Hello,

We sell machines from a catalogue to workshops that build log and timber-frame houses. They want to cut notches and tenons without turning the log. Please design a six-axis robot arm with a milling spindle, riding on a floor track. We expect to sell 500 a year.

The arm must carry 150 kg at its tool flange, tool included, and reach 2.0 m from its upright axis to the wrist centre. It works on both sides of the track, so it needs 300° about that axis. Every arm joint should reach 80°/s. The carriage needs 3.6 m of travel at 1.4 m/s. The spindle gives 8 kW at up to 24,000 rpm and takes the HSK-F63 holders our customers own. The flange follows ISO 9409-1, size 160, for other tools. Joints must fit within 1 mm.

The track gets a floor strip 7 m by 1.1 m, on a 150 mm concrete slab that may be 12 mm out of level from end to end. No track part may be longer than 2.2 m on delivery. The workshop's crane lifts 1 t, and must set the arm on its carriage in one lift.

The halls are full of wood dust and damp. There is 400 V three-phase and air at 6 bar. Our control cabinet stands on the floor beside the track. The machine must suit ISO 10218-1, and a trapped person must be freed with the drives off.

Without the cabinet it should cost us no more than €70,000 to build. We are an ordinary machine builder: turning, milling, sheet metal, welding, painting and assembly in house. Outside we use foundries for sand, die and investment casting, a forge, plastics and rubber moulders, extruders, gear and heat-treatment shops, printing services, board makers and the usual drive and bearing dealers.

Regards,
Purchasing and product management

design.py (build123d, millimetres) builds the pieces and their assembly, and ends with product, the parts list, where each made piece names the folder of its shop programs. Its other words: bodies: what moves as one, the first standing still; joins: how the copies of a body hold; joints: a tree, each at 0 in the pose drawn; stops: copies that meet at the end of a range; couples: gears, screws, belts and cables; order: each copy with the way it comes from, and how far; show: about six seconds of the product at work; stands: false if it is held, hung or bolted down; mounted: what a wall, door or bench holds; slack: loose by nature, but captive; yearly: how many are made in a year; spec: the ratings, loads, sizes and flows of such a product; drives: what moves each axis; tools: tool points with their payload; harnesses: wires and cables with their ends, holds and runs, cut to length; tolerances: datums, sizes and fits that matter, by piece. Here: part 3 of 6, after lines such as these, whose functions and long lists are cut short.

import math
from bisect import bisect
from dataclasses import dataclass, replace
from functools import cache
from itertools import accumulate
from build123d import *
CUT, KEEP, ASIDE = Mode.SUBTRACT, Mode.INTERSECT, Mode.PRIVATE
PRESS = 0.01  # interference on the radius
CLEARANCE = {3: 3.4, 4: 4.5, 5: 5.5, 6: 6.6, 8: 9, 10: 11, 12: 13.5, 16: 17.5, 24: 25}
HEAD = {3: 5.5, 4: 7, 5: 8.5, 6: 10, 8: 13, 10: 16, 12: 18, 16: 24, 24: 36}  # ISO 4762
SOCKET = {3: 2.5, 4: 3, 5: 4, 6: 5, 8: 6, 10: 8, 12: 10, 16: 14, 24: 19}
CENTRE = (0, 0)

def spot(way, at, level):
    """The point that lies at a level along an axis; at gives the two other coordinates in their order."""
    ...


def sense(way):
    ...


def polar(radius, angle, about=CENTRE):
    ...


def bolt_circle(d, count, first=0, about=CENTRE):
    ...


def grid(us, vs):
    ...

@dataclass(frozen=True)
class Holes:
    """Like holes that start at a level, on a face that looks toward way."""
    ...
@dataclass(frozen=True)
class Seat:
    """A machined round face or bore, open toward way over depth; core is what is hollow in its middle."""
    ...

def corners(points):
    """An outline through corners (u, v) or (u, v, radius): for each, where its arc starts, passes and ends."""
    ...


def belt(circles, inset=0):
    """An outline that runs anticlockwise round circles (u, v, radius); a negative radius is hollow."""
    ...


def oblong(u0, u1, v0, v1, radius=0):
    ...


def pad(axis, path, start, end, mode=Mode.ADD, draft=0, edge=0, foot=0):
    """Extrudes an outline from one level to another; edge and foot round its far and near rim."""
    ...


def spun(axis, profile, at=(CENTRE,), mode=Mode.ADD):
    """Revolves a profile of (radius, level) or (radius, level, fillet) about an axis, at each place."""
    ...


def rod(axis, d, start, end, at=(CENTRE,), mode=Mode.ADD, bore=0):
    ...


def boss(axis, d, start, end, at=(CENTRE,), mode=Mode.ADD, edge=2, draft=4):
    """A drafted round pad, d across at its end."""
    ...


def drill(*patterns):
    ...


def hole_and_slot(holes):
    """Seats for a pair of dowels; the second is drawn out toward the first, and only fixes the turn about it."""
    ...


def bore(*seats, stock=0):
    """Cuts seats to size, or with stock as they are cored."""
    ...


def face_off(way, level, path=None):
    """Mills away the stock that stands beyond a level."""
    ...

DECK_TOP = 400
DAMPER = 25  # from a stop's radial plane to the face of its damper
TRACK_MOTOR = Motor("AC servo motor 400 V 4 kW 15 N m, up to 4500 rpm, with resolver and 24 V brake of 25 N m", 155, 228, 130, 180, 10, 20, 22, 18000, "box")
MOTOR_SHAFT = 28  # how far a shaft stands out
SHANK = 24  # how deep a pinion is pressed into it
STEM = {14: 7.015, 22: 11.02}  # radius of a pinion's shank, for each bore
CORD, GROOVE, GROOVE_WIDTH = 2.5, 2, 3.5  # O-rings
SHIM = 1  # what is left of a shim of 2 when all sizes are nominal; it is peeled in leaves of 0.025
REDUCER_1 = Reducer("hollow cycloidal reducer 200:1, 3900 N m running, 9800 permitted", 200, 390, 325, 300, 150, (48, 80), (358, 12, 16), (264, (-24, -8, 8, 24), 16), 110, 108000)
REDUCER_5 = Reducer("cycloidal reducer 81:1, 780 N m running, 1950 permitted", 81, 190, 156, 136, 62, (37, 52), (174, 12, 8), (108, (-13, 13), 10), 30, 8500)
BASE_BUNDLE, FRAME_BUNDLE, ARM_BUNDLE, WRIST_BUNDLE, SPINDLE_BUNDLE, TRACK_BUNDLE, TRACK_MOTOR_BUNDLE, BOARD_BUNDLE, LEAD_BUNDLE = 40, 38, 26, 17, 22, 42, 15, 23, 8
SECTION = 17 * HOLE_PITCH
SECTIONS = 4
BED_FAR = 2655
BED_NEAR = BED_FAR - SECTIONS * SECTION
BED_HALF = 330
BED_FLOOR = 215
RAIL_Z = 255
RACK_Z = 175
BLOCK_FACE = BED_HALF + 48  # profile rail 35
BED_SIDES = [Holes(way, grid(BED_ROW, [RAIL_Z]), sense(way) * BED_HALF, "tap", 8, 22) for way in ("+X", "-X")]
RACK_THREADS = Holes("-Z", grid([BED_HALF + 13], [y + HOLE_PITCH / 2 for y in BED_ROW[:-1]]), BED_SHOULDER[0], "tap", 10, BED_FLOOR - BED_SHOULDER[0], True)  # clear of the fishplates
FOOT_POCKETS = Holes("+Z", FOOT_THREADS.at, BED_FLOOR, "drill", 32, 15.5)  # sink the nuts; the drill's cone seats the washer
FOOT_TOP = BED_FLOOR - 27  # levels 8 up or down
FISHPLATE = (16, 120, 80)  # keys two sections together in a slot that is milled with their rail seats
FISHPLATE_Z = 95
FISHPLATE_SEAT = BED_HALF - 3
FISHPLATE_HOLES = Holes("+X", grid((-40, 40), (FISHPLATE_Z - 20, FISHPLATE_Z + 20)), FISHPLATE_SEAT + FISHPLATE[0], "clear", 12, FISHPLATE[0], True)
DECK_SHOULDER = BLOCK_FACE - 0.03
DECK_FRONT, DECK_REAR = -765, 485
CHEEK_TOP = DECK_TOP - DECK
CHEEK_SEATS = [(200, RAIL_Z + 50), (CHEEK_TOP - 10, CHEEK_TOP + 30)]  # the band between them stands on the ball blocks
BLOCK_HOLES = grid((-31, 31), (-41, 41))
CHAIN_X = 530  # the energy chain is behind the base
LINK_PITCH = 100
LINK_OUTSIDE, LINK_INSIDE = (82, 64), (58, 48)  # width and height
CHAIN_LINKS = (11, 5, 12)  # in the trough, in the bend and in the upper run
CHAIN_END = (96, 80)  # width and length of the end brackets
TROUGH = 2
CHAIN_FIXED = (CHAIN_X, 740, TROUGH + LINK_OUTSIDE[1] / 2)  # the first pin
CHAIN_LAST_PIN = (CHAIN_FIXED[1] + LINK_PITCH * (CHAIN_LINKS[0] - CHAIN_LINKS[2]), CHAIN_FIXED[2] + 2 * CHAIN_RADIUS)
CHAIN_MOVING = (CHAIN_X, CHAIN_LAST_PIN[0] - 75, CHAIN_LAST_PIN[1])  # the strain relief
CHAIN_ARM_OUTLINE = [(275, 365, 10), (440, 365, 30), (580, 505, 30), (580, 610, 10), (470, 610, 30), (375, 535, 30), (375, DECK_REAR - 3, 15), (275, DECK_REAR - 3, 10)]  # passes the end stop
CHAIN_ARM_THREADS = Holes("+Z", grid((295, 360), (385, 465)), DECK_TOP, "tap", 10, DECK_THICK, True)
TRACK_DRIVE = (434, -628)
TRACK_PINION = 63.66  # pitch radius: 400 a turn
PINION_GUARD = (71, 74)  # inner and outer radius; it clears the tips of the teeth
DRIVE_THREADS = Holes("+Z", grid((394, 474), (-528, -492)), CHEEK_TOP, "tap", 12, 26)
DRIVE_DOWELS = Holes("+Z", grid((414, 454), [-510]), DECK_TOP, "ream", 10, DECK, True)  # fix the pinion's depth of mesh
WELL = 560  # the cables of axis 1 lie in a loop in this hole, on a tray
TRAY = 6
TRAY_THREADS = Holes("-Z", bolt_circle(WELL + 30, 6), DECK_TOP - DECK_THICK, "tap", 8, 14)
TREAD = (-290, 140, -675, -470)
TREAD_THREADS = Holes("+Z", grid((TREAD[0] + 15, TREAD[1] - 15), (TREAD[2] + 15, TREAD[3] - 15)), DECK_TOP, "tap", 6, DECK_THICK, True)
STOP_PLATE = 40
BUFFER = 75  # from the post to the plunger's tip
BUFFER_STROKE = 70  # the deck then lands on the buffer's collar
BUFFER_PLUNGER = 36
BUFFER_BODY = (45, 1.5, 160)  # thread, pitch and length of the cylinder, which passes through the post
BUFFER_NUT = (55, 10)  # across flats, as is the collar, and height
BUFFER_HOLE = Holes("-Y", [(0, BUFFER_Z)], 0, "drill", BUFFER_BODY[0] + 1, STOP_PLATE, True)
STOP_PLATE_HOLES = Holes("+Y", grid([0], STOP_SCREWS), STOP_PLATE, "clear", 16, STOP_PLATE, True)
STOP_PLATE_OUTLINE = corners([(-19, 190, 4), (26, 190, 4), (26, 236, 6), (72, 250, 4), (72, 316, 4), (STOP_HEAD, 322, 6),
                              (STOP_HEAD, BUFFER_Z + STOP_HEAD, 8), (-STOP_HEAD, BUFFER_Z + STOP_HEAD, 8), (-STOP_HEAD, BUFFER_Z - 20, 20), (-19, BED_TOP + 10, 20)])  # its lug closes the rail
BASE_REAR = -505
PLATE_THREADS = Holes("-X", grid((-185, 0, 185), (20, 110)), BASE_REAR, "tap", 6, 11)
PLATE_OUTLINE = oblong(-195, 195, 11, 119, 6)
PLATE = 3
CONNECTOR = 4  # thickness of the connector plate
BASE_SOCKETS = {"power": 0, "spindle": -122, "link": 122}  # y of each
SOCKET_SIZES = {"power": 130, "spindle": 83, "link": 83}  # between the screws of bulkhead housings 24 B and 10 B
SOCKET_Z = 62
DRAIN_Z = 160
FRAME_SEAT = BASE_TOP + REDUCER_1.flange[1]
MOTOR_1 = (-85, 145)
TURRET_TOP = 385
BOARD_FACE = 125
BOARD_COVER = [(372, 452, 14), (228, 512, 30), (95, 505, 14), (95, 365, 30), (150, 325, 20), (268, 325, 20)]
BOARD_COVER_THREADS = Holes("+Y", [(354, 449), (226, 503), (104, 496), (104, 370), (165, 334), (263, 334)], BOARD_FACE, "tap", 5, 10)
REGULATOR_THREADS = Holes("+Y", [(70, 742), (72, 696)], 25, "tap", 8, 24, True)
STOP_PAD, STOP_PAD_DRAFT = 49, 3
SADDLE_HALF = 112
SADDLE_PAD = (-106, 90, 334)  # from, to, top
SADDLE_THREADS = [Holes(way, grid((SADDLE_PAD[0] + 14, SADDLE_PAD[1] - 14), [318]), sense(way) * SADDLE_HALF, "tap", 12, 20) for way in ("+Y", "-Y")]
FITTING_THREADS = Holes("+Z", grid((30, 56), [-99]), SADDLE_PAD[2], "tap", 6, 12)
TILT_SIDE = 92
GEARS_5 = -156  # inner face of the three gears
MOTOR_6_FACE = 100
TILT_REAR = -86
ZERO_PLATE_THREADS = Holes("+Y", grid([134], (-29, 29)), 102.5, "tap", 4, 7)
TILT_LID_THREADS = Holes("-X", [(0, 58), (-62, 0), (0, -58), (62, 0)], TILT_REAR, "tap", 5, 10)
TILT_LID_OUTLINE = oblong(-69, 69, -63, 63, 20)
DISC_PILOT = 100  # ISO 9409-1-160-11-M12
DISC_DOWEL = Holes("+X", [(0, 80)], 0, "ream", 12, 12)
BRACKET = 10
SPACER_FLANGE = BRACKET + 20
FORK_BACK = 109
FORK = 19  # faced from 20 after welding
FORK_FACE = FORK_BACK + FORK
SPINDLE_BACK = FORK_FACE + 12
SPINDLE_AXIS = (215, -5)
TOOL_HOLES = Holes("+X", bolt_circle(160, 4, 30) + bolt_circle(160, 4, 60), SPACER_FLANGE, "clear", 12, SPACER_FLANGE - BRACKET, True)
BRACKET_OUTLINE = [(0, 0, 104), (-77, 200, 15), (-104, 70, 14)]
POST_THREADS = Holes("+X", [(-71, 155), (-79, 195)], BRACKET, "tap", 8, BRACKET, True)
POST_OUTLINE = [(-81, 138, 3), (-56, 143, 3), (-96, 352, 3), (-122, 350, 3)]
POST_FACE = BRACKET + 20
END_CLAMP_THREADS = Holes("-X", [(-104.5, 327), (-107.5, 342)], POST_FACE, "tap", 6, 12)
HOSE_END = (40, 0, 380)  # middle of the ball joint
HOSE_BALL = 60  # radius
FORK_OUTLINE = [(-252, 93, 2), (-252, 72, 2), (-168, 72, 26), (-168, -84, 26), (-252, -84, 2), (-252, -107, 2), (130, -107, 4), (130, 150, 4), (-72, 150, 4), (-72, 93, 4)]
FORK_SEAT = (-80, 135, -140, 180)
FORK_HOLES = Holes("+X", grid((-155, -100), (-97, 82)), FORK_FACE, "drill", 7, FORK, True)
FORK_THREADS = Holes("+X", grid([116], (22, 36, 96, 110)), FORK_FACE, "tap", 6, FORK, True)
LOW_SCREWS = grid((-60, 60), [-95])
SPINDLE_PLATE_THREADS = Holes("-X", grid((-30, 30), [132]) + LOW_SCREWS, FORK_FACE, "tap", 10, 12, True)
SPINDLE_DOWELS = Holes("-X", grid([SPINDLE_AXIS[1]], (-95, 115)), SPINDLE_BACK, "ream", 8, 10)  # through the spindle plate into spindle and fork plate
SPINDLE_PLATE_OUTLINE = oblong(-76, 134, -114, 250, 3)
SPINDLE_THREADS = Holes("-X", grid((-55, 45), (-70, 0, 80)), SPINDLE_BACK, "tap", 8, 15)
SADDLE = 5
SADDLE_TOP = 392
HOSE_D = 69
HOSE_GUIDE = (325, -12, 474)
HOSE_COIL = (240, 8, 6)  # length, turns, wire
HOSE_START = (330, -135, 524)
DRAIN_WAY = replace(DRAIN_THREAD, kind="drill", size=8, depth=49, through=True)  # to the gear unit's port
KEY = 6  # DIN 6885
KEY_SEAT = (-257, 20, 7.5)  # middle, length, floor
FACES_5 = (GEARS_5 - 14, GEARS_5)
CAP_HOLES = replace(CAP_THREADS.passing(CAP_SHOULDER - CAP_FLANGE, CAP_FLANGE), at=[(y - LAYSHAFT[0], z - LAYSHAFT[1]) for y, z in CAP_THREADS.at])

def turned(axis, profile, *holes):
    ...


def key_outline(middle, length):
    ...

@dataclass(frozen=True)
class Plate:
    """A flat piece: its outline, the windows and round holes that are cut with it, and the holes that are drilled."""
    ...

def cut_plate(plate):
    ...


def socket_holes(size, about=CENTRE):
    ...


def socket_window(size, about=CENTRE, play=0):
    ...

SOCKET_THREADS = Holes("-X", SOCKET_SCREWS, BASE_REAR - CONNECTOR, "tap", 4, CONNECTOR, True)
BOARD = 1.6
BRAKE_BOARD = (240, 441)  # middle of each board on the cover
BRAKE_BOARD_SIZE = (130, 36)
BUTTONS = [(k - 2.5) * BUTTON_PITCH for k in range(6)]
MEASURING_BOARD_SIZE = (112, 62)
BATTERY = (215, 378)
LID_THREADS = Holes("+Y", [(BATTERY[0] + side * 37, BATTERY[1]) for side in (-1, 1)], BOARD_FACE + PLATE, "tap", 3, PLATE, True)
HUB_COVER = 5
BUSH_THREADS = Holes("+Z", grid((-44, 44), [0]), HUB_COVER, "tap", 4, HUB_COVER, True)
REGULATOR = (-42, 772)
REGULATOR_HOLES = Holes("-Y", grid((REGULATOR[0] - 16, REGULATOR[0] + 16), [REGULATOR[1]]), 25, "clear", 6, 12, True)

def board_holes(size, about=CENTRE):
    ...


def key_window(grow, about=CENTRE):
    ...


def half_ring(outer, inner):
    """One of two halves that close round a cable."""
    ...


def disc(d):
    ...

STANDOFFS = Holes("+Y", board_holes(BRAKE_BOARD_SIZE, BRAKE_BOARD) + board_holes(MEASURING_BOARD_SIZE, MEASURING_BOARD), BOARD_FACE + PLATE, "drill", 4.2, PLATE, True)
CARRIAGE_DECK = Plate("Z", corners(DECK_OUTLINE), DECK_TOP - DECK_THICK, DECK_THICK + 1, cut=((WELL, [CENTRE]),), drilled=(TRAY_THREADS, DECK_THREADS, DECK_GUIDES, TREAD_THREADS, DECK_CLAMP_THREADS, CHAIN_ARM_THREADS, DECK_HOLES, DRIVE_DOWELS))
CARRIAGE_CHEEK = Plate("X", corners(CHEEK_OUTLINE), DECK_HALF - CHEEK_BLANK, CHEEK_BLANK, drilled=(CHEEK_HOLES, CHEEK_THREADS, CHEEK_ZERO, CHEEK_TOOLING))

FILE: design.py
CHAIN_TOP_THREADS = Holes("+Z", grid((CHAIN_X - 37, CHAIN_X + 37), (CHAIN_MOVING[1] - 25, CHAIN_MOVING[1] + 25)), DECK_TOP, "tap", 8, 18)
CHAIN_CLAMP_THREAD = Holes("+Z", [(330, 425)], DECK_TOP + 12, "tap", 8, 12, True)
CHAIN_ARM = Plate("Z", corners(CHAIN_ARM_OUTLINE), DECK_TOP, 12, cut=((CLEARANCE[10], CHAIN_ARM_THREADS.at),), drilled=(CHAIN_TOP_THREADS.passing(DECK_TOP + 12, 12), CHAIN_CLAMP_THREAD))
CABLE_TRAY = Plate("Z", disc(WELL + 60), TRAY_THREADS.level - TRAY, TRAY, cut=((CLEARANCE[8], TRAY_THREADS.at), (10, [CENTRE])))
TREAD_PLATE = Plate("Z", oblong(*TREAD, 25), DECK_TOP, 5, cut=((CLEARANCE[6], TREAD_THREADS.at),))
END_STOP = Plate("Y", STOP_PLATE_OUTLINE, 0, STOP_PLATE, drilled=(STOP_PLATE_HOLES, BUFFER_HOLE))
CONNECTOR_PLATE = Plate("X", PLATE_OUTLINE, BASE_REAR - CONNECTOR, CONNECTOR, tuple(socket_window(SOCKET_SIZES[name], (y, SOCKET_Z)) for name, y in BASE_SOCKETS.items()), ((CLEARANCE[6], PLATE_THREADS.at),), (SOCKET_THREADS,))
BOARD_COVER_PLATE = Plate("Y", corners(BOARD_COVER), BOARD_FACE, PLATE, (key_window(0, BRAKE_BOARD), oblong(BATTERY[0] - 30, BATTERY[0] + 30, BATTERY[1] - 19, BATTERY[1] + 19, 3)),
                          ((CLEARANCE[5], BOARD_COVER_THREADS.at),), (STANDOFFS, LID_THREADS))
LID_BEND = BATTERY[1] + 32  # above this the lid folds out into a guard under the buttons
LID_GUARD = (BATTERY[0] - 46, BATTERY[0] + 92, 25)
LID_OUTLINE = [(LID_GUARD[0], BATTERY[1] - 34, 4), (BATTERY[0] + 46, BATTERY[1] - 34, 4), (BATTERY[0] + 46, LID_BEND - 14, 4), (LID_GUARD[1], LID_BEND - 14, 4)]
SHOULDER_COVER = Plate("Z", half_ring(268, 70), 0, HUB_COVER, cut=((CLEARANCE[6], bolt_circle(252, 4, -45)[:2]),), drilled=(replace(BUSH_THREADS, at=BUSH_THREADS.at[1:]),))
ELBOW_COVER = Plate("Z", half_ring(220, 70), 0, HUB_COVER, cut=((CLEARANCE[6], bolt_circle(204, 4, -45)[:2]),), drilled=(replace(BUSH_THREADS, at=BUSH_THREADS.at[1:]),))
TILT_LID = Plate("X", TILT_LID_OUTLINE, TILT_REAR - PLATE, PLATE, cut=((CLEARANCE[5], TILT_LID_THREADS.at),))
ZERO_PLATE_HALF = [(128, 35, 3), (142, 35, 3), (163, 15, 3), (178, 15, 1), (178, 3), (171, 3, 2)]
ZERO_PLATE = Plate("Y", corners(ZERO_PLATE_HALF + [(x, -z, *radius) for x, z, *radius in ZERO_PLATE_HALF[::-1]]), ZERO_PLATE_THREADS.level, 1.5, cut=((CLEARANCE[4], ZERO_PLATE_THREADS.at), (3, grid([173], (-9, 9)))))
REGULATOR_BOARD = Plate("Y", corners([(-95, 680), (90, 680), (90, 758), (30, 758), (30, 874), (-95, 874)]), 25, 12, drilled=(REGULATOR_THREADS.passing(37, 12), REGULATOR_HOLES))
SPACER_BORE = Seat("+X", CENTRE, DISC_PILOT, BRACKET - 0.5, SPACER_FLANGE - BRACKET + 0.5, DISC_PILOT - 4, 0.5)
DOWEL_SLOT = [(y, z + side, DISC_DOWEL.size / 2 + 0.015) for y, z in DISC_DOWEL.at for side in (-1, 1)]  # radial, so that the pin clocks the flange and leaves the centring to the pilot
HOSE_BRACKET = Plate("X", belt(BRACKET_OUTLINE), 0, BRACKET, cut=((DISC_PILOT + 0.5, [CENTRE]), (CLEARANCE[12], TOOL_HOLES.at), (DISC_DOWEL.size + 1, DISC_DOWEL.at)), drilled=(POST_THREADS,))
POST_HOLES = POST_THREADS.passing(POST_FACE, 20)
END_CLAMP_HOLES = END_CLAMP_THREADS.passing(BRACKET, 20)
HOSE_POST = Plate("X", corners(POST_OUTLINE), BRACKET, 20, drilled=(POST_HOLES, END_CLAMP_HOLES))
SPACER_NOTCHES = [corner for y, z in LOW_SCREWS for corner in ((y - 11, z), (y - 11, z + 11, 10), (y + 11, z + 11, 10), (y + 11, z))]  # for the driver
SPACER_PLATE = Plate("X", corners([(-95, -95, 3), *SPACER_NOTCHES, (95, -95, 3), (95, 95, 3), (-95, 95, 3)]), BRACKET, 20, cut=((SPACER_BORE.core, [CENTRE]),), drilled=(TOOL_HOLES,))
FORK_REAR_HOLES = SPINDLE_PLATE_THREADS.passing(FORK_BACK, FORK)
FORK_DOWELS, PLATE_DOWELS = (replace(SPINDLE_DOWELS, way="+X", level=level, depth=depth, through=True) for level, depth in ((FORK_FACE, FORK), (SPINDLE_BACK, 12)))
FORK_PLATE = Plate("X", corners(FORK_OUTLINE), FORK_BACK, 20, cut=((20, TOOL_HOLES.at),), drilled=(FORK_HOLES, FORK_THREADS, FORK_REAR_HOLES, FORK_DOWELS))
SPINDLE_HOLES = SPINDLE_THREADS.passing(FORK_FACE + 5, 7, 5)
SPINDLE_PLATE_HOLES = FORK_THREADS.passing(SPINDLE_BACK, 12)
SPINDLE_PLATE = Plate("X", SPINDLE_PLATE_OUTLINE, FORK_FACE, 12, drilled=(SPINDLE_PLATE_HOLES, SPINDLE_PLATE_THREADS, SPINDLE_HOLES, PLATE_DOWELS))

def make_carriage_deck():
    with BuildPart() as deck:
        add(cut_plate(CARRIAGE_DECK))
        face_off("+Z", DECK_TOP)
        for side in (1, -1):
            face_off("-Z", CHEEK_TOP, oblong(side * DECK_SHOULDER, side * 600, DECK_FRONT, DECK_REAR))
    return deck.part


def make_carriage_cheek():
    with BuildPart() as cheek:
        add(cut_plate(CARRIAGE_CHEEK))
        face_off("+Z", CHEEK_TOP)
        for seat in CHEEK_SEATS:
            face_off("-X", BLOCK_FACE, oblong(-500, 500, *seat))
    return cheek.part


def make_fishplate():
    thickness, length, height = FISHPLATE
    return cut_plate(Plate("X", oblong(-length / 2, length / 2, FISHPLATE_Z - height / 2, FISHPLATE_Z + height / 2), FISHPLATE_SEAT, thickness, drilled=(FISHPLATE_HOLES,)))


def make_towing_arm():
    return cut_plate(CHAIN_ARM)


def make_cable_tray():
    return cut_plate(CABLE_TRAY)


def make_tread_plate():
    return cut_plate(TREAD_PLATE)


def make_end_stop():
    return cut_plate(END_STOP)


def make_connector_plate():
    return cut_plate(CONNECTOR_PLATE)


def make_board_cover():
    return cut_plate(BOARD_COVER_PLATE)


def make_battery_lid():
    back, (start, end, reach) = BOARD_FACE + PLATE, LID_GUARD
    with BuildPart() as lid:
        pad("Y", corners([*LID_OUTLINE, (end, LID_BEND), (start, LID_BEND)]), back, back + PLATE)
        pad("X", corners([(back, LID_BEND - 1), (back + PLATE, LID_BEND - 1), (back + PLATE, LID_BEND + PLATE, PLATE), (back + reach, LID_BEND + PLATE), (back + reach, LID_BEND + 2 * PLATE), (back, LID_BEND + 2 * PLATE, 2 * PLATE)]), start, end)
        drill(LID_THREADS.passing(back + PLATE, PLATE))
    return lid.part


KEYPAD_BACK = -1.5


def keypad_hollow():
    return pad("Z", key_window(-1.8), KEYPAD_BACK, 1.5, ASIDE, 3)


def make_keypad():
    """Shuts the cover's window from behind; each key's stem stands 0.3 over its switch."""
    keys = grid(BUTTONS, [0])
    with BuildPart() as keypad:
        pad("Z", key_window(3), KEYPAD_BACK, 0, draft=3)
        pad("Z", key_window(-0.2), 0, 2.5, draft=3)
        add(keypad_hollow(), mode=CUT)
        boss("Z", 11, 2.5, 4.5, keys, edge=1)
        boss("Z", 4, 1.5, 0.3, keys, edge=0.3)
    return keypad.part


def make_shoulder_cover():
    return cut_plate(SHOULDER_COVER)


def make_elbow_cover():
    return cut_plate(ELBOW_COVER)


def make_zero_plate():
    return cut_plate(ZERO_PLATE)


def make_tilt_lid():
    return cut_plate(TILT_LID)


def make_regulator_board():
    return cut_plate(REGULATOR_BOARD)


def make_hose_bracket():
    return cut_plate(HOSE_BRACKET)


def make_hose_post():
    return cut_plate(HOSE_POST)


def make_spacer_flange():
    with BuildPart() as flange:
        add(cut_plate(SPACER_PLATE))
        bore(SPACER_BORE)
        pad("X", belt(DOWEL_SLOT), BRACKET, SPACER_FLANGE, CUT)
    return flange.part


def make_fork_plate():
    with BuildPart() as fork:
        add(cut_plate(FORK_PLATE))
        face_off("+X", FORK_FACE, oblong(*FORK_SEAT))
    return fork.part


def make_spindle_plate():
    return cut_plate(SPINDLE_PLATE)


def circuit_board(size):
    return cut_plate(Plate("Z", oblong(-size[0] / 2, size[0] / 2, -size[1] / 2, size[1] / 2), 0, BOARD, cut=((3.2, board_holes(size)),)))


def make_brake_release_board():
    return circuit_board(BRAKE_BOARD_SIZE)


def make_measuring_board():
    return circuit_board(MEASURING_BOARD_SIZE)


TROUGHS = 3
TROUGH_LENGTH = 900
TROUGH_HALF = CHAIN_END[0] / 2 + TROUGH
TROUGH_TOP = 70
TROUGH_BEND = 3
TROUGH_HOLES = Holes("+Z", grid([0], (-TROUGH_LENGTH / 4, TROUGH_LENGTH / 4)), TROUGH, "clear", 10, TROUGH, True)  # for flat-headed floor anchors
TROUGH_PLACES = [Pos(CHAIN_X, CHAIN_FIXED[1] - 60 + TROUGH_LENGTH * (k + 0.5), 0) for k in range(TROUGHS)]
CHAIN_CHEEK = (CHAIN_END[0] - LINK_OUTSIDE[0] - 1) / 2
CHAIN_SIDE_THREADS = [Holes(way, grid((30 - TROUGH_LENGTH / 2, 80 - TROUGH_LENGTH / 2), [20]), sense(way) * CHAIN_END[0] / 2, "tap", 6, CHAIN_CHEEK, True) for way in ("+X", "-X")]


def make_guide_trough():
    inner = TROUGH_HALF - TROUGH
    half = [(TROUGH_HALF, 0, TROUGH_BEND + TROUGH), (TROUGH_HALF, TROUGH_TOP), (inner, TROUGH_TOP), (inner, TROUGH, TROUGH_BEND)]
    with BuildPart() as trough:
        pad("Y", corners(half + [(-x, *rest) for x, *rest in half[::-1]]), -TROUGH_LENGTH / 2, TROUGH_LENGTH / 2)
        drill(TROUGH_HOLES, *(threads.passing(sense(threads.way) * TROUGH_HALF, TROUGH) for threads in CHAIN_SIDE_THREADS))
    return trough.part


SADDLE_BEND = 6
SADDLE_LEGS = (-110, 94)
SADDLE_LEG_END = 300
SADDLE_FLAT = SADDLE_HALF - SADDLE_BEND
SADDLE_TONGUE = [(SADDLE_LEGS[1], -96), (130, -96, 20), (190, -155, 20), (275, -155, 10), (325, -60, 10), (325, 34, 10), (125, 96, 20), (SADDLE_LEGS[1], 96)]
GUIDE_BACK = HOSE_GUIDE[0] - 38
COIL_END = GUIDE_BACK - HOSE_COIL[0]
GUIDE_HOLES, TAIL_HOLES = (Holes("-Z", grid([x], (HOSE_GUIDE[1] - 28, HOSE_GUIDE[1] + 28)), SADDLE_TOP - SADDLE, "clear", 8, SADDLE, True) for x in (GUIDE_BACK + 20, COIL_END - 12))
START_HOLES = Holes("-Z", grid((215, 255), [HOSE_START[1]]), SADDLE_TOP - SADDLE, "clear", 8, SADDLE, True)


def make_hose_saddle():
    under, outer = SADDLE_TOP - SADDLE, SADDLE_HALF + SADDLE
    with BuildPart() as saddle:
        pad("X", corners([(SADDLE_HALF, SADDLE_LEG_END), (outer, SADDLE_LEG_END), (outer, SADDLE_TOP, SADDLE_BEND + SADDLE), (-outer, SADDLE_TOP, SADDLE_BEND + SADDLE), (-outer, SADDLE_LEG_END),
                          (-SADDLE_HALF, SADDLE_LEG_END), (-SADDLE_HALF, under, SADDLE_BEND), (SADDLE_HALF, under, SADDLE_BEND)]), *SADDLE_LEGS)
        pad("Z", corners(SADDLE_TONGUE), under, SADDLE_TOP)
        drill(GUIDE_HOLES, TAIL_HOLES, START_HOLES, *(threads.passing(sense(threads.way) * outer, SADDLE) for threads in SADDLE_THREADS))
    return saddle.part


FITTING_SHEET = 4
FITTING_FACE = 150
FITTING_BEND = (FITTING_FACE - 2 * FITTING_SHEET, SADDLE_PAD[2] - FITTING_SHEET)  # middle of the bend
FITTING_SIDES = (-150, -58)
FITTING_FOOT = [(FITTING_BEND[0], FITTING_SIDES[1]), (100, FITTING_SIDES[1], 10), (70, -86, 10), (18, -86, 4), (18, -110, 4), (100, -110, 6), (125, FITTING_SIDES[0], 6), (FITTING_BEND[0], FITTING_SIDES[0])]
FITTING_LEG = [(FITTING_SIDES[0], FITTING_BEND[1]), (FITTING_SIDES[0], 264, 8), (-92, 264, 8), (FITTING_SIDES[1], 302, 8), (FITTING_SIDES[1], FITTING_BEND[1])]
FITTING_PORTS = Holes("+X", [(-135, 287), (-105, 280)], FITTING_FACE, "tap", 12, FITTING_SHEET, True, fine=1.5)
FITTING_CLAMP_THREAD = Holes("+X", [(-76, 318)], FITTING_FACE, "tap", 8, FITTING_SHEET, True)


def make_fitting_bracket():
    """Carries the arm harness over the tube's nose, and two capped fittings for a tool's extra air lines."""
    (x, z), sheet = FITTING_BEND, FITTING_SHEET
    bend = lambda r: tuple(complex(*polar(r, angle, (x, z))) for angle in (0, 45, 90))
    with BuildPart() as bracket:
        pad("Z", corners(FITTING_FOOT), z + sheet, z + 2 * sheet)
        pad("Y", [bend(2 * sheet), bend(sheet)[::-1]], *FITTING_SIDES)
        pad("X", corners(FITTING_LEG), x + sheet, FITTING_FACE)
        drill(FITTING_THREADS.passing(z + 2 * sheet, sheet), FITTING_PORTS, FITTING_CLAMP_THREAD)
    return bracket.part


# ---------------------------------------------------------------- bought parts

PLAY = 0.04  # comes off every spigot's diameter


def hexagon(across):
    return corners(bolt_circle(across / math.cos(math.radians(30)), 6))


def octagon(half, diagonal, about=CENTRE, radius=3):
    side = diagonal * math.sqrt(2) - half
    return corners([(about[0] + u, about[1] + v, radius) for u, v in ((half, -side), (half, side), (side, half), (-side, half), (-half, side), (-half, -side), (-side, -half), (side, -half))])


def shank(d, length):
    return [(0, -length), (d / 2 - 0.6, -length), (d / 2, 0.6 - length), (d / 2, 0)]


def cap_screw(d, length):
    with BuildPart() as screw:
        spun("Z", [*shank(d, length), (HEAD[d] / 2, 0), (HEAD[d] / 2, 0.9 * d), (HEAD[d] / 2 - 0.1 * d, d), (0, d)])
        pad("Z", hexagon(SOCKET[d]), d, 0.45 * d, CUT)
    return screw.part


def screw_heads(way, at, level, d):
    """The heads of a bought unit's own screws."""
    rod(way[-1], HEAD[d], level - sense(way), level + sense(way) * d, at)
    socket = pad(way[-1], hexagon(SOCKET[d]), level + sense(way) * 0.4 * d, level + sense(way) * d, ASIDE)
    add([socket.translate(spot(way, place, 0)) for place in at], mode=CUT)


def button_screw(d, length):
    with BuildPart() as screw:
        spun("Z", [*shank(d, length), (0.875 * d, 0), (0.875 * d, 0.1 * d), (0.7 * d, 0.4 * d, 0.5 * d), (0.4 * d, 0.55 * d), (0, 0.55 * d)])
        pad("Z", hexagon(0.63 * d), d, 0.15 * d, CUT)
    return screw.part


def ring(inner, outer, width):
    return turned("Z", [(inner / 2, 0), (outer / 2, 0), (outer / 2, width), (inner / 2, width)])


def cap_shim():
    with BuildPart() as shim:
        rod("Z", 78, 0, SHIM, bore=48)
        rod("Z", CAP_HOLES.d, 0, SHIM, CAP_HOLES.at, CUT)
    return shim.part


def ball_race(inside, outside, width, pitch, ball, mode):
    """A ring of a deep groove bearing, with its row of balls as one torus or with the groove for it"""
    with BuildPart() as race:
        add(ring(inside, outside, width))
        with Locations((0, 0, width / 2)):
            Torus(pitch / 2, ball / 2, mode=mode)
    return race.part


def dowel(d, length):
    return turned("Z", [(0, 0), (0.4 * d, 0), (d / 2, d / 10), (d / 2, length - d / 10), (0.4 * d, length), (0, length)])


def diamond_pin(d, length):
    """Its head, g6 over an undercut, is relieved along x, toward the round pin, so that it only fixes the turn about that one."""
    shank, head = length / 2, d / 2 - 0.01
    with BuildPart() as pin:
        pad("Z", corners([(0.3 * d, 0), (0, 0.8 * d), (-0.3 * d, 0), (0, -0.8 * d)]), shank, length)
        pad("Z", oblong(-d, d, -d, d), 0, shank)
        spun("Z", [(0, 0), (0.4 * d, 0), (d / 2 + 1.5 * PRESS, d / 10), (d / 2 + 1.5 * PRESS, shank - 2), (head - 0.5, shank - 1), (head, shank + 1), (head, length - d / 10), (0.4 * d, length), (0, length)], mode=KEEP)
    return pin.part


def oil_plug():
    with BuildPart() as plug:
        spun("Z", [*shank(12, 9), (8.5, 0), (8.5, 3, 0.5), (0, 3)])
        pad("Z", hexagon(6), 3, -4, CUT)
    return plug.part


def set_screw(d, length):
    with BuildPart() as screw:
        spun("Z", [*shank(d, length), (0, 0)])
        pad("Z", hexagon(d / 2), 0, -0.4 * d, CUT)
    return screw.part


def drain_cock():
    """A flat banjo cock: on the base, the stop pin of axis 1 passes 7 outside it."""
    with BuildPart() as cock:
        spun("Z", [*shank(12, 11), (9, 0), (9, 1), (16, 1), (16, 12, 4), (0, 12)])
        add(Pos(6, 0, 5.5) * Rot(0, -12, 0) * rod("X", 8, 0, 64, mode=ASIDE))
    return cock.part


def sealing_cap(d, width):
    r = d / 2 + 0.45
    return turned("Z", [(0, width), (r, width), (r, 1), (r - 0.5, 0), (r - 2, 0), (r - 2, width - 2), (0, width - 2)])


def parallel_key():
    with BuildPart() as key:
        pad("Y", key_outline(*KEY_SEAT[:2]), KEY_SEAT[2], KEY_SEAT[2] + KEY)
    return key.part


def bearing_cup(inner, outer, width):
    """The outer ring of a taper roller bearing, its back on z = 0."""
    r, wall = outer / 2, (outer - inner) / 2
    return turned("Z", [(r - 0.42 * wall, 0), (r - 0.5, 0), (r, 0.5), (r, 0.78 * width), (r - 0.18 * wall, 0.78 * width)])


def bearing_cone(inner, outer, width):
    r, wall = outer / 2 - 0.03, (outer - inner) / 2
    race = lambda z: (r - 0.42 * wall + 0.24 * wall * z / (0.78 * width), z)
    return turned("Z", [(inner / 2, 1), race(1), race(0.76 * width), (inner / 2 + 0.4 * wall, 0.85 * width), (inner / 2 + 0.4 * wall, width), (inner / 2, width)])


def shaft_seal(inner, outer, width):
    r, rim = inner / 2, outer / 2
    return turned("Z", [(r + 1, width), (rim, width), (rim, 0), (rim - 2, 0), (rim - 2, width - 2), (r + 3, width - 2), (r + 3, 1), (r, 1), (r, 3)])


def motor_outline(motor):
    return octagon(motor.size / 2, motor.circle / 2 - HEAD[motor.screw] / 2 - 1.5)


def motor_socket(motor):
    """The mouth of a motor's socket, and the way its plug comes out."""
    half = motor.size / 2
    return {"side": ((half + 10, 0, 0.89 * motor.length), (1, 0, 0)), "end": ((0.2 * motor.size, -0.2 * motor.size, motor.length + 14), (0, 0, 1)),
            "middle": ((half + 5, 0, MOTOR_6_FACE), (1, 0, 0)), "box": ((half + 38, 0, motor.length - 88), (0, 0, -1))}[motor.socket]


def tie_screws(motor):
    return bolt_circle(motor.size + 2, 4, 22)


def motor_case(motor):
    half, r, (mouth, _) = motor.size / 2, (motor.spigot - PLAY) / 2, motor_socket(motor)
    with BuildPart() as case:
        pad("Z", octagon(half, motor.circle / 2 + motor.screw + 2), 0, motor.flange)
        pad("Z", motor_outline(motor), motor.flange, 0.25 * motor.length, edge=1)
        pad("Z", motor_outline(motor), 0.25 * motor.length, 0.78 * motor.length, edge=1, foot=1)
        spun("Z", [(0, 0), (r, 0), (r, -1.5), (r - 2, -1.5), (r - 2, -5), (r, -5), (r, -6.5), (r - 0.5, -7), (0, -7)])
        rod("Z", 0.86 * motor.size, motor.flange + 4, motor.length, mode=CUT)
        rod("Z", motor.shaft_bore + 12.06, -8, motor.length, mode=CUT)
        rod("Z", CLEARANCE[motor.screw], 0, motor.flange, bolt_circle(motor.circle, 4, 45), CUT)
        if motor.socket == "side":
            rod("Z", 15, 0.25 * motor.length - 2, 0.25 * motor.length + 22, tie_screws(motor), CUT)
            screw_heads("+Z", tie_screws(motor), 0.25 * motor.length - 2, 6)
        if motor.socket == "middle":
            pad("X", oblong(-11, 11, mouth[2] - 16, mouth[2] + 16), half - 1, mouth[0])
    return case.part


def motor_cover(motor):
    half, (mouth, _) = motor.size / 2, motor_socket(motor)
    with BuildPart() as cover:
        pad("Z", motor_outline(motor), 0.78 * motor.length, motor.length, edge=2.5, foot=1)
        rod("Z", 0.8 * motor.size, 0.7 * motor.length, motor.length - 5, mode=CUT)
        rod("Z", 13, 0.86 * motor.length, motor.length + 1, tie_screws(motor), CUT)
        rod("Z", 7, 0.85 * motor.length, 0.86 * motor.length + 4, tie_screws(motor))
        if motor.socket == "side":
            boss("X", 36, half - 2, mouth[0], [mouth[1:]])
        if motor.socket == "end":
            boss("Z", 42, motor.length - 1, mouth[2], [mouth[:2]])
        if motor.socket == "box":
            pad("X", oblong(-62, 62, mouth[2], motor.length + 2, 6), half + 1, half + 14, edge=1)
            pad("X", oblong(-62, 62, mouth[2], motor.length + 2, 6), half + 14, half + 72, edge=4, foot=1)  # lid
            pad("X", oblong(-24, 24, motor.length - 42, motor.length - 8), half - 2, half + 2)
            spun("Z", [(r, motor.length + z) for r, z in ((0, -1), (12, -1), (12, 5), (4, 5), (4, 14), (26, 14), (26, 44), (0, 44))], [(0, -46)])  # brake release knob
    return cover.part


def motor_stator(motor):
    r, gap, start, end = 0.43 * motor.size, motor.rotor * motor.size / 2 + 0.5, motor.flange + 8, motor.stack * motor.length
    return turned("Z", [(gap + 3, start), (r - 5, start), (r - 5, start + 12), (r, start + 12), (r, end - 12), (r - 5, end - 12), (r - 5, end), (gap + 3, end), (gap, end - 12), (gap, start + 12)])


def motor_rotor(motor):
    r, magnets, start, end, tail = motor.shaft_bore / 2 + 6, motor.rotor * motor.size / 2, motor.flange + 20, motor.stack * motor.length - 12, motor.behind_stator(0.3)
    return turned("Z", [(0, SHANK - MOTOR_SHAFT), (r - 6, SHANK - MOTOR_SHAFT), (r - 6, -MOTOR_SHAFT), (r, -MOTOR_SHAFT), (r, start), (magnets, start), (magnets, end), (r, end), (r, tail), (0, tail)])


def motor_brake(motor):
    hub, start = motor.shaft_bore + 12.06, motor.behind_stator(0.03)
    with BuildPart() as brake:
        rod("Z", 0.78 * motor.size, start, motor.behind_stator(0.17), bore=hub)  # behind a long stator it reaches into the cover
        rod("Z", 0.86 * motor.size, start, 0.77 * motor.length, bore=hub)
    return brake.part


def motor_resolver(motor):
    r, start, end = motor.shaft_bore / 2 + 6.3, motor.behind_stator(0.17), motor.behind_stator(0.29)
    return turned("Z", [(r, start), (r + 13, start), (r + 13, end), (r, end)])


def o_ring(radius, level):
    with BuildPart() as cord:
        with Locations((0, 0, level)):
            Torus(radius, CORD / 2)
    return cord.part


def motor_o_ring(motor):
    return o_ring(motor.spigot / 2 - GROOVE + CORD / 2, -3.25)


def case_grooves(unit):
    """Where O-rings lie on the spigot that goes into the casting; unit 1 has one on each side of its oil port, and one in the oil pan."""
    return {REDUCER_1: (96, 117, 137), REDUCER_5: (20,)}.get(unit, (unit.flange[1] + 9,))


def face_groove(unit):
    """The radius of the O-ring on the output face: outside the screws where they come through from the oil room, inside them where they come from the dry side."""
    circle, _, size = unit.carrier_screws
    return unit.carrier_d / 2 - 4.5 if unit in (REDUCER_1, REDUCER_5) else (circle - size) / 2 - 6.5


def reducer_case_o_ring(unit):
    return o_ring((unit.body_d - PLAY) / 2 - GROOVE + CORD / 2, 0)


def reducer_face_o_ring(unit):
    return o_ring(face_groove(unit), GROOVE - CORD / 2)


def cranks(unit):
    """Where a reducer's three cranks stand, and their diameter."""
    return bolt_circle((unit.carrier_d + unit.bore) / 2, 3, 60), (unit.carrier_d - unit.bore) / 5


def post_outline(unit, group, grow):
    circle, angles, size = unit.carrier_screws
    inner = [polar(circle / 2 - 1.2 * size - grow, group)]
    return belt([(*place, 0.6 * size + 1.5 + grow) for place in [polar(circle / 2, group + angle) for angle in angles] + inner])


def reducer_case(unit):
    r, body, (start, end), length = unit.carrier_d / 2 + 0.03, (unit.body_d - PLAY) / 2, unit.flange, unit.length
    with BuildPart() as case:
        spun("Z", [(r + 6, 6), (body - 1, 6), (body, 7), (body, start), (unit.flange_d / 2, start), (unit.flange_d / 2, end), (body, end), (body, length - 5), (body - 1, length - 4), (r, length - 4),
                   (r, 0.68 * length), (r + 6, 0.68 * length), (r + 6, 0.4 * length), (r, 0.4 * length), (r, 13), (r + 6, 13)])
        rod("Z", 5, 0.4 * length, 0.68 * length, bolt_circle(2 * r + 12, 40))  # ring pins
        rod("Z", CLEARANCE[unit.case_screws[2]], start, end, unit.case_holes(), CUT)
        for level in case_grooves(unit):
            rod("Z", unit.body_d + 1, level - GROOVE_WIDTH / 2, level + GROOVE_WIDTH / 2, mode=CUT, bore=2 * (body - GROOVE))
        if unit is REDUCER_1:
            rod("X", DRAIN_WAY.size, r - 1, body + 1, [(0, FRAME_SEAT - DRAIN_Z)], CUT)
    return case.part


def reducer_seal(unit):
    r = unit.carrier_d / 2
    return turned("Z", [(r - 0.5, 6), (r + 6.3, 6), (r + 6.3, 13), (r + 4.5, 13), (r + 4.5, 8), (r + 1.5, 8), (r + 1.5, 12), (r - 0.5, 12)])


def reducer_carrier(unit, bolt_seat=0):
    """Both flanges with their posts, cranks and spur gears; tapped at the output, or drilled for bolts from behind."""
    length, size, (places, crank_d) = unit.length, unit.carrier_screws[2], cranks(unit)
    r = (unit.carrier_d - PLAY) / 2
    with BuildPart() as carrier:
        spun("Z", [(unit.bore / 2, 0), (r - 0.5, 0), (r, 0.5), (r, 0.4 * length), (unit.bore / 2, 0.4 * length)])
        rod("Z", 2 * r, 0.68 * length, length, bore=unit.bore)
        rod("Z", 2.2 * crank_d, 0.86 * length, length, places, CUT)
        rod("Z", crank_d, 0.4 * length, length - 1, places)
        rod("Z", 2.1 * crank_d, 0.88 * length, length - 2, places)
        for group in (0, 120, 240):
            pad("Z", post_outline(unit, group, 0), 0.4 * length, 0.68 * length)
        rod("Z", 2 * face_groove(unit) + GROOVE_WIDTH, 0, GROOVE, mode=CUT, bore=2 * face_groove(unit) - GROOVE_WIDTH)
        drill(Holes("+Z", unit.carrier_holes(), bolt_seat, "clear", size, bolt_seat, True, length - bolt_seat) if bolt_seat else carrier_threads(unit))
    return carrier.part


def carrier_threads(unit):
    return Holes("-Z", unit.carrier_holes(), 0, "tap", unit.carrier_screws[2], 2 * unit.carrier_screws[2])


def reducer_disc(unit):
    places, crank_d = cranks(unit)
    with BuildPart() as lobed:
        rod("Z", unit.carrier_d + 6, 0, 0.14 * unit.length - 1, bore=unit.bore + 4)
        rod("Z", 0.06 * unit.carrier_d, 0, unit.length, bolt_circle(1.06 * unit.carrier_d + 1, 39), CUT)
        rod("Z", crank_d, 0, unit.length, places, CUT)
        for group in (0, 120, 240):
            pad("Z", post_outline(unit, group, 1.5), 0, unit.length, CUT)
    return lobed.part


def input_gear(unit, motor, motor_face):
    """A reducer's input gear, with its shank in the shaft of a motor whose flange lies at motor_face."""
    r, end, stem = unit.bore / 2 - 0.5, motor_face - MOTOR_SHAFT, STEM[motor.shaft_bore]
    return turned("Z", [(0, 0.7 * unit.length), (r, 0.7 * unit.length), (r, end), (stem, end), (stem, end + SHANK - 2), (stem - 1, end + SHANK - 1), (0, end + SHANK - 1)])


CENTRE_GEAR = 106
PINION_1 = math.hypot(*MOTOR_1) - CENTRE_GEAR
INPUT_5_THREAD = Holes("+Z", [CENTRE], -FACES_5[0] - TILT_SIDE, "tap", 8, 17)


def centre_gear():
    return turned("Z", [(44, 130), (54.97, 130), (54.97, 322), (CENTRE_GEAR - 0.2, 322), (CENTRE_GEAR - 0.2, 346), (44, 346)])


def turret_pinion():
    end = TURRET_TOP - MOTOR_SHAFT
    return turned("Z", [(0, 321), (PINION_1 - 0.2, 321), (PINION_1 - 0.2, 347), (17, 347), (17, end), (STEM[22], end), (STEM[22], end + SHANK - 1), (0, end + SHANK - 1)])


def tilt_input_shaft():
    seat = -GEARS_5 - TILT_SIDE
    with BuildPart() as shaft:
        rod("Z", REDUCER_5.bore - 0.06, 10, seat)
        rod("Z", REDUCER_5.bore + 3.5, 0.4 * REDUCER_5.length + 0.1, 0.68 * REDUCER_5.length - 0.1)  # collar between the carrier's flanges
        rod("Z", 20, seat, INPUT_5_THREAD.level)
        pad("Z", oblong(8, 12.5, -KEY / 2, KEY / 2), seat, INPUT_5_THREAD.level - 1)
        drill(INPUT_5_THREAD)
    return shaft.part


def along_bed(holes):
    """The same holes in every section of the bed."""
    middles = [BED_NEAR + SECTION * (k + 0.5) for k in range(SECTIONS)]
    return replace(holes, at=[(u + y, v) if holes.way[-1] == "X" else (u, v + y) for y in middles for u, v in holes.at])


BED_MIDDLE = (BED_NEAR + BED_FAR) / 2
RAIL_HOLES = along_bed(BED_SIDES[0]).passing(BED_HALF + 17, 17, 12)
RACK_HOLES = along_bed(RACK_THREADS).passing(RACK_THREADS.level - 22, 22, 18)
BLOCK_THREADS = Holes("+X", [(y, RAIL_Z + z) for y, z in BLOCK_HOLES], BLOCK_FACE, "tap", 10, 18, True)
LUBRICATOR_PORT = Holes("+Y", [(0, RACK_Z)], PINION_GUARD[0] + 14, "tap", 12, 15, True, fine=1.5)
GEARBOX_THREADS = TRACK_MOTOR.threads("+Z", CENTRE, DECK_TOP, 15)


def rail_outline(play=0):
    half = [(0, 17), (9, 17), (13, 12.5), (17, 12.5), (21, 17), (26, 17), (29 + play, 14)]
    return corners([(BED_HALF + x, RAIL_Z - z - play) for x, z in half] + [(BED_HALF + x, RAIL_Z + z + play) for x, z in half[::-1]])


def profile_rail():  # matched lengths of 24, 20 and 24 holes, butted between two holes, each bridging a joint of the bed; drawn as one
    with BuildPart() as rail:
        pad("Y", rail_outline(), BED_NEAR, BED_FAR)
        drill(RAIL_HOLES)
    return rail.part


def ball_block():
    with BuildPart() as block:
        pad("Y", oblong(BED_HALF + 7.5, BLOCK_FACE - 1, RAIL_Z - 34, RAIL_Z + 34), -56, 56)
        pad("Y", oblong(BLOCK_FACE - 18, BLOCK_FACE, RAIL_Z - 50, RAIL_Z + 50), -40, 40)
        pad("Y", rail_outline(0.04), -60, 60, CUT)
        drill(BLOCK_THREADS)
    return block.part


def rack():  # a length of 102 teeth to each section of the bed; drawn as one, to the pitch line and without teeth
    with BuildPart() as bar:
        pad("Y", oblong(BED_HALF, BED_HALF + 40, RACK_Z - 20, RACK_Z + 20), BED_NEAR, BED_FAR)
        drill(RACK_HOLES)
    return bar.part

def rack_pinion():
    return turned("Z", [(20 - 2 * PRESS, RACK_Z - 20), (TRACK_PINION, RACK_Z - 20), (TRACK_PINION, RACK_Z + 20), (20 - 2 * PRESS, RACK_Z + 20)])


def track_gearbox():
    inner, outer = PINION_GUARD
    with BuildPart() as box:
        spun("Z", [(0, 215), (outer, 215), (outer, RACK_Z - 30), (inner, RACK_Z - 30), (inner, 210), (0, 210)])  # pinion guard
        pad("Z", oblong(-80, -57, -80, 80), 100, 215, CUT)
        rod("Y", 26, inner, LUBRICATOR_PORT.level, LUBRICATOR_PORT.at)
        pad("Z", octagon(77, 102), DECK_TOP, DECK_TOP - 15)
        pad("Z", octagon(70, 82), DECK_TOP - 15, 345, edge=2)
        pad("Z", octagon(64, 80), 345, 215, edge=2)
        for z in (240, 285):
            pad("Z", oblong(-70, 70, -40, 40, 4), z, z + 14)
        pad("Z", oblong(-55, 55, 50, 150, 8), DRIVE_THREADS.level, DRIVE_THREADS.level - 34)
        spun("Z", [(0, 200), (20.03, 200), (20.03, 270), (50.05, 270), (50.05, 388), (TRACK_MOTOR.spigot / 2, 388), (TRACK_MOTOR.spigot / 2, DECK_TOP), (0, DECK_TOP)], mode=CUT)
        drill(GEARBOX_THREADS, GEARBOX_FOOT_THREADS, LUBRICATOR_PORT)
        hole_and_slot(GEARBOX_DOWELS)
    return box.part


GEARBOX_FOOT_THREADS, GEARBOX_DOWELS = (replace(holes, at=[(x - TRACK_DRIVE[0], y - TRACK_DRIVE[1]) for x, y in holes.at]) for holes in (DRIVE_THREADS, replace(DRIVE_DOWELS, level=CHEEK_TOP, depth=21, through=False)))


def track_gearbox_output():
    return turned("Z", [(0, RACK_Z - 20), (20, RACK_Z - 20), (20, 270.05), (50, 270.05), (50, 340), (22.2, 340), (22.2, 300), (0, 300)])


def track_gearbox_input():
    end = DECK_TOP - MOTOR_SHAFT
    return turned("Z", [(0, 301), (22, 301), (22, end), (STEM[22], end), (STEM[22], end + SHANK - 1), (0, end + SHANK - 1)])


def rack_lubricator():
    """A cartridge on the pinion's guard; it feeds oil to a felt that wipes the pinion, which carries it along the rack"""
    return turned("Z", [(0, -2), (4, -2), (4, -12), (6, -12), (6, 0), (10, 0), (10, 8), (26, 20, 4), (26, 80), (28, 80), (28, 98, 4), (0, 98)])


def lubricator_felt():
    return turned("Z", [(0, -2), (4, -2), *((r, TRACK_PINION - 0.3 - LUBRICATOR_PORT.level) for r in (4, 0))])


def levelling_foot():
    with BuildPart() as foot:
        spun("Z", [(6.5, 0), (32, 0), (32, 10), (18, 14), (12, 20), (12, FOOT_TOP - 1), (11, FOOT_TOP), (6.5, FOOT_TOP)])
        pad("Z", hexagon(14), FOOT_TOP, FOOT_TOP - 14, CUT)
    return foot.part


def floor_anchor():
    """A wedge anchor with its coned washer and nut; the 85 that stand in the concrete are left out"""
    seat = BED_FLOOR - FOOT_POCKETS.depth - 0.6
    with BuildPart() as anchor:
        spun("Z", [(0, 0), (6, 0), (6, seat - 1.8), (12, seat - 1.8), (15, seat), (15, seat + 3.5), (6, seat + 3.5), (6, BED_FLOOR - 1), (5, BED_FLOOR), (0, BED_FLOOR)])
        pad("Z", hexagon(18), seat + 3.5, seat + 13.5)
    return anchor.part


def buffer(d, height, thread):
    return turned("Z", [*shank(thread, 1.5 * thread), (d / 2, 0), (d / 2 - 1, height, d / 6), (0, height)])


def track_buffer():
    """Its collar bears on the post, and a nut behind the post holds it. Cylinder and plunger are drawn in one piece"""
    thread, _, length = BUFFER_BODY
    with BuildPart() as absorber:
        spun("Z", [*shank(thread, length), (BUFFER_PLUNGER / 2, 0), (BUFFER_PLUNGER / 2, BUFFER, 2), (0, BUFFER)])
        pad("Z", hexagon(BUFFER_NUT[0]), 0, BUFFER - BUFFER_STROKE)
    return absorber.part


def buffer_nut():
    across, height = BUFFER_NUT
    with BuildPart() as nut:
        pad("Z", hexagon(across), 0, height)
        rod("Z", BUFFER_BODY[0], 0, height, mode=CUT)
    return nut.part


def arm_damper():
    back = lambda z: (-(STOP_PAD + z) * math.tan(math.radians(STOP_PAD_DRAFT)), z)
    with BuildPart() as damper:
        pad("Y", corners([(-32, 0), back(0), back(-32), (DAMPER, -32, 3), (DAMPER, 4, 3), (-32, 4)]), -18, 18)
        rod("Z", CLEARANCE[8], 0, 4, [(-20, 0)], CUT)
    return damper.part


def link_plate(side, inner, outer, eye, root):
    """Half of a link's side plate: round at its eye, square at its root."""
    half = LINK_OUTSIDE[1] / 2
    pad("X", oblong(eye, root, -half, half), side * inner, side * outer)
    rod("X", 2 * half, side * inner, side * outer, [(eye, 0)])


LINK_LAP = (LINK_OUTSIDE[0] + LINK_INSIDE[0]) / 4  # where the plates of two links lie on each other
LINK_PIN = 20


def energy_chain():
    """A link's eyes are at its origin, its pins one pitch along y. The links are drawn in one piece, without their play and stops"""
    (width, height), (room, clear), middle, (lower, bend, upper) = LINK_OUTSIDE, LINK_INSIDE, LINK_PITCH / 2, CHAIN_LINKS
    with BuildPart() as link:
        pad("Y", oblong(-width / 2, width / 2, -height / 2, height / 2), middle - 14, middle + 14)
        pad("Y", oblong(-room / 2, room / 2, -clear / 2, clear / 2), 0, LINK_PITCH, CUT)
        for side in (1, -1):
            link_plate(side, LINK_LAP + 0.5, width / 2, 0, middle)
            link_plate(side, room / 2, LINK_LAP, LINK_PITCH, middle)
            rod("X", LINK_PIN, side * LINK_LAP, side * (width / 2 - 2), [(LINK_PITCH, 0)])
            rod("X", LINK_PIN + 4, side * width / 2, side * (width / 2 - 1.5), mode=CUT)
    angles = [0] * lower + [180 * (k + 0.5) / bend for k in range(bend)] + [180] * upper
    pins = accumulate(angles, lambda pin, angle: polar(LINK_PITCH, angle, pin), initial=CHAIN_FIXED[1:])
    with BuildPart() as chain:
        with Locations(*(Pos(CHAIN_X, *pin) * Rot(angle, 0, 0) for pin, angle in zip(pins, angles))):
            add(link.part)
    return chain.part


def chain_fixed_end():
    """One of two cheeks that hold the first link in the trough; its pin is left out"""
    threads = CHAIN_SIDE_THREADS[0]
    with BuildPart() as cheek:
        pad("X", oblong(15 - TROUGH_LENGTH / 2, 15 + CHAIN_END[1] - TROUGH_LENGTH / 2, 8, 62, 6), threads.level, threads.level - CHAIN_CHEEK)
        drill(threads)
    return cheek.part


def chain_moving_end():
    """The bracket under the towing arm: a strain relief with two eyes for the last link's pins."""
    (x, y, z), (width, length) = CHAIN_MOVING, CHAIN_END
    with BuildPart() as eyes:
        for side in (1, -1):
            link_plate(side, LINK_LAP + 0.1, LINK_OUTSIDE[0] / 2, 0, -LINK_PITCH / 2)
        rod("X", LINK_PIN + 0.1, -width, width, mode=CUT)
    with BuildPart() as bracket:
        pad("Y", oblong(x - width / 2, x + width / 2, z - LINK_OUTSIDE[1] / 2, DECK_TOP, 4), y - length / 2, y + length / 2)
        with Locations((x, *CHAIN_LAST_PIN)):
            add(eyes.part)
        rod("Y", TRACK_BUNDLE, y - length, y + length, [(x, z)], CUT)
        drill(CHAIN_TOP_THREADS)
    return bracket.part


def stud_clamp(d, height):
    """A lined cable clamp on an M8 stud; the cable runs along x."""
    with BuildPart() as clamp:
        spun("Z", [*shank(8, 10), (0, 0)])
        pad("Z", hexagon(13), 0, height)
        rod("X", d + 9, -9, 9, [(0, height)])
        pad("X", oblong(-d / 2 - 11, d / 2 + 11, height - 3, height + 3), -7, 7)
        rod("X", d, -10, 10, [(0, height)], CUT)
    return clamp.part


def cable_bush(d):
    with BuildPart() as bush:
        spun("Z", [(d / 2 + 3, -12), (34.5, -12), (34.5, 0), (53, 0), (53, 5), (d / 2 + 9, 5, 4), (d / 2 + 7, 20), (d / 2 + 3, 20), (d / 2, 16), (d / 2, -8)])
        drill(BUSH_THREADS.passing(5, 5))
    return bush.part


def panel_socket(size):
    with BuildPart() as socket:
        pad("Z", oblong(-size / 2 - 5, size / 2 + 5, -22, 22, 4), 0, 4)
        pad("Z", socket_window(size, play=0.5), -14, 26)
        rod("Z", CLEARANCE[4], 0, 4, socket_holes(size), CUT)
    return socket.part


def battery():
    with BuildPart() as pack:
        pad("X", oblong(-15, 15, -15, 0, 4), -26, 26)
    return pack.part


REGULATOR_OWN_THREADS = Holes("-Y", REGULATOR_HOLES.at, 37, "tap", 6, 12)


def air_regulator():
    x, z = REGULATOR
    with BuildPart() as regulator:
        pad("Z", oblong(x - 30, x + 30, 37, 100, 6), z - 28, z + 26, edge=3)
        spun("Z", [(0, z), (24, z), (24, z + 44), (20, z + 46), (19, z + 94, 4), (0, z + 94)], [(x, 70)])
        spun("Z", [(0, z), (22, z), (20, z - 78, 12), (0, z - 78)], [(x, 70)])
        boss("Y", 42, 98, 114, [(x, z)])
        rod("X", 16, x - 48, x + 48, [(70, z)])
        drill(REGULATOR_OWN_THREADS)
    return regulator.part


def tapped_over(holes, level):
    return replace(holes, kind="tap", level=level, depth=14, through=False)


def bulkhead_fitting():
    with BuildPart() as fitting:
        spun("Z", [*shank(12, 14), (8, 0), (8, 12), (11, 12, 1), (11, 26, 3), (0, 26)])
        pad("Z", hexagon(19), 0, 7)
    return fitting.part


GLIDE = HOSE_D / 2 + 8  # radius of the way through guide and coil


def hose_guide():
    """A trumpet that the hose glides through."""
    x, y, z = HOSE_GUIDE
    with BuildPart() as guide:
        pad("Z", oblong(GUIDE_BACK + 4, GUIDE_BACK + 36, y - 40, y + 40, 4), SADDLE_TOP, SADDLE_TOP + 26)
        spun("X", [(GLIDE + 3, GUIDE_BACK), (64, GUIDE_BACK, 4), (67, x - 24), (75, x - 24, 3), (75, x - 8, 2), (71, x - 8), (71, x - 3), (75, x - 3, 2), (75, x + 12, 3), (71, x + 12), (70, x + 40, 4),
                   (GLIDE + 19, x + 40, 4), (GLIDE + 2, x, 110)], [(y, z)])
        drill(tapped_over(GUIDE_HOLES, SADDLE_TOP))
    return guide.part


def hose_coil():
    """Keeps the returning hose straight over the saddle."""
    (length, turns, wire), (_, y, z) = HOSE_COIL, HOSE_GUIDE
    with BuildPart() as coil:
        with BuildLine():
            path = Helix((length - wire) / turns, length - wire, GLIDE + wire, (COIL_END + wire / 2, y, z), (1, 0, 0))
        with BuildSketch(Plane(path @ 0, z_dir=path % 0)):
            Circle(wire / 2)
        sweep(is_frenet=True)
    return coil.part


def hose_tail_ring():
    _, y, z = HOSE_GUIDE
    with BuildPart() as tail:
        pad("Z", oblong(COIL_END - 22, COIL_END - 2, y - 40, y + 40, 4), SADDLE_TOP, SADDLE_TOP + 30)
        spun("X", [(GLIDE + 3, COIL_END), (62, COIL_END, 3), (62, COIL_END - 24, 3), (GLIDE + 10, COIL_END - 24, 3), (GLIDE + 3, COIL_END - 10, 20)], [(y, z)])
        drill(tapped_over(TAIL_HOLES, SADDLE_TOP))
    return tail.part


def hose_anchor():
    x, y, z = HOSE_START
    with BuildPart() as anchor:
        pad("Y", corners([(200, SADDLE_TOP), (270, SADDLE_TOP), (270, z - 96, 20), (x + 8, z - 70, 20), (x + 8, z - 44), (x - 40, z - 44), (200, z - 96, 20)]), y - 12, y + 12, edge=3, foot=3)
        spun("X", [(HOSE_D / 2 + 5, x - 34), (50, x - 34, 4), (55, x - 8, 30), (51, x + 14, 4), (45, x + 14), (45, x + 30, 2), (HOSE_D / 2, x + 30), (HOSE_D / 2, x - 14, 20)], [(y, z)])
        boss("X", 6, x + 28, x + 52, bolt_circle(80, 14, 0, (y, z)), draft=1)  # strain relief comb
        drill(tapped_over(START_HOLES, SADDLE_TOP))
    return anchor.part


def hose_end_clamp():
    """The split socket of the ball joint, on its arm."""
    with BuildPart() as socket:
        spun("X", [(0, -20), (68, -20, 3), (76, 0, 30), (68, 20, 3), (0, 20)])
        pad("Z", oblong(-14, 14, -90, 90, 8), -13, 13, edge=2, foot=2)
        screw_heads("+Z", grid([0], (-82, 82)), 13, 6)
    with BuildPart() as clamp:
        pad("X", corners([(-127, 319, 2), (-30, 319), (-30, 353), (-127, 353, 2)]), POST_FACE, POST_FACE + 26, edge=2)
        screw_heads("-Y", grid([POST_FACE + 13], (328, 344)), -127, 6)
        with Locations(Location(HOSE_END, (-12, 0, 0))):
            add(socket.part)
        with Locations(HOSE_END):
            Sphere(HOSE_BALL + 0.15, rotation=(0, 90, 0), mode=CUT)
        drill(END_CLAMP_THREADS)
    return clamp.part


def hose_bell():
    """The ball that grips the hose's end; the cables leave it through a bell mouth."""
    r = HOSE_D / 2
    with BuildPart() as bell:
        Sphere(HOSE_BALL, rotation=(0, 90, 0))
        spun("X", [(0, 30), (r + 6, 30), (r + 6, 52, 20), (r + 15, 70, 2), (0, 70)])
        spun("X", [(0, -70), (r + 12, -70), (r + 6, -40), (r, -14, 60), (r, 46, 30), (r + 11, 71), (0, 71)], mode=CUT)
    return bell.part


SPINDLE_FRONT = 2 * SPINDLE_AXIS[0] - SPINDLE_BACK
SPINDLE_BODY = (-112, 236)
SPINDLE_GLANDS = {"signal": (-4, 137), "power": (24, 145)}  # y and top of each
SPINDLE_AIR = {"release": -2, "purge": 16}


def spindle_outline(inset=0):
    y, half = SPINDLE_AXIS[1], 71 - inset
    return corners([(SPINDLE_BACK + inset, y - half, 2), (SPINDLE_FRONT - 22, y - half, 2), (SPINDLE_FRONT - inset, y - 50, 2), (SPINDLE_FRONT - inset, y + 50, 2), (SPINDLE_FRONT - 22, y + half, 2), (SPINDLE_BACK + inset, y + half, 2)])
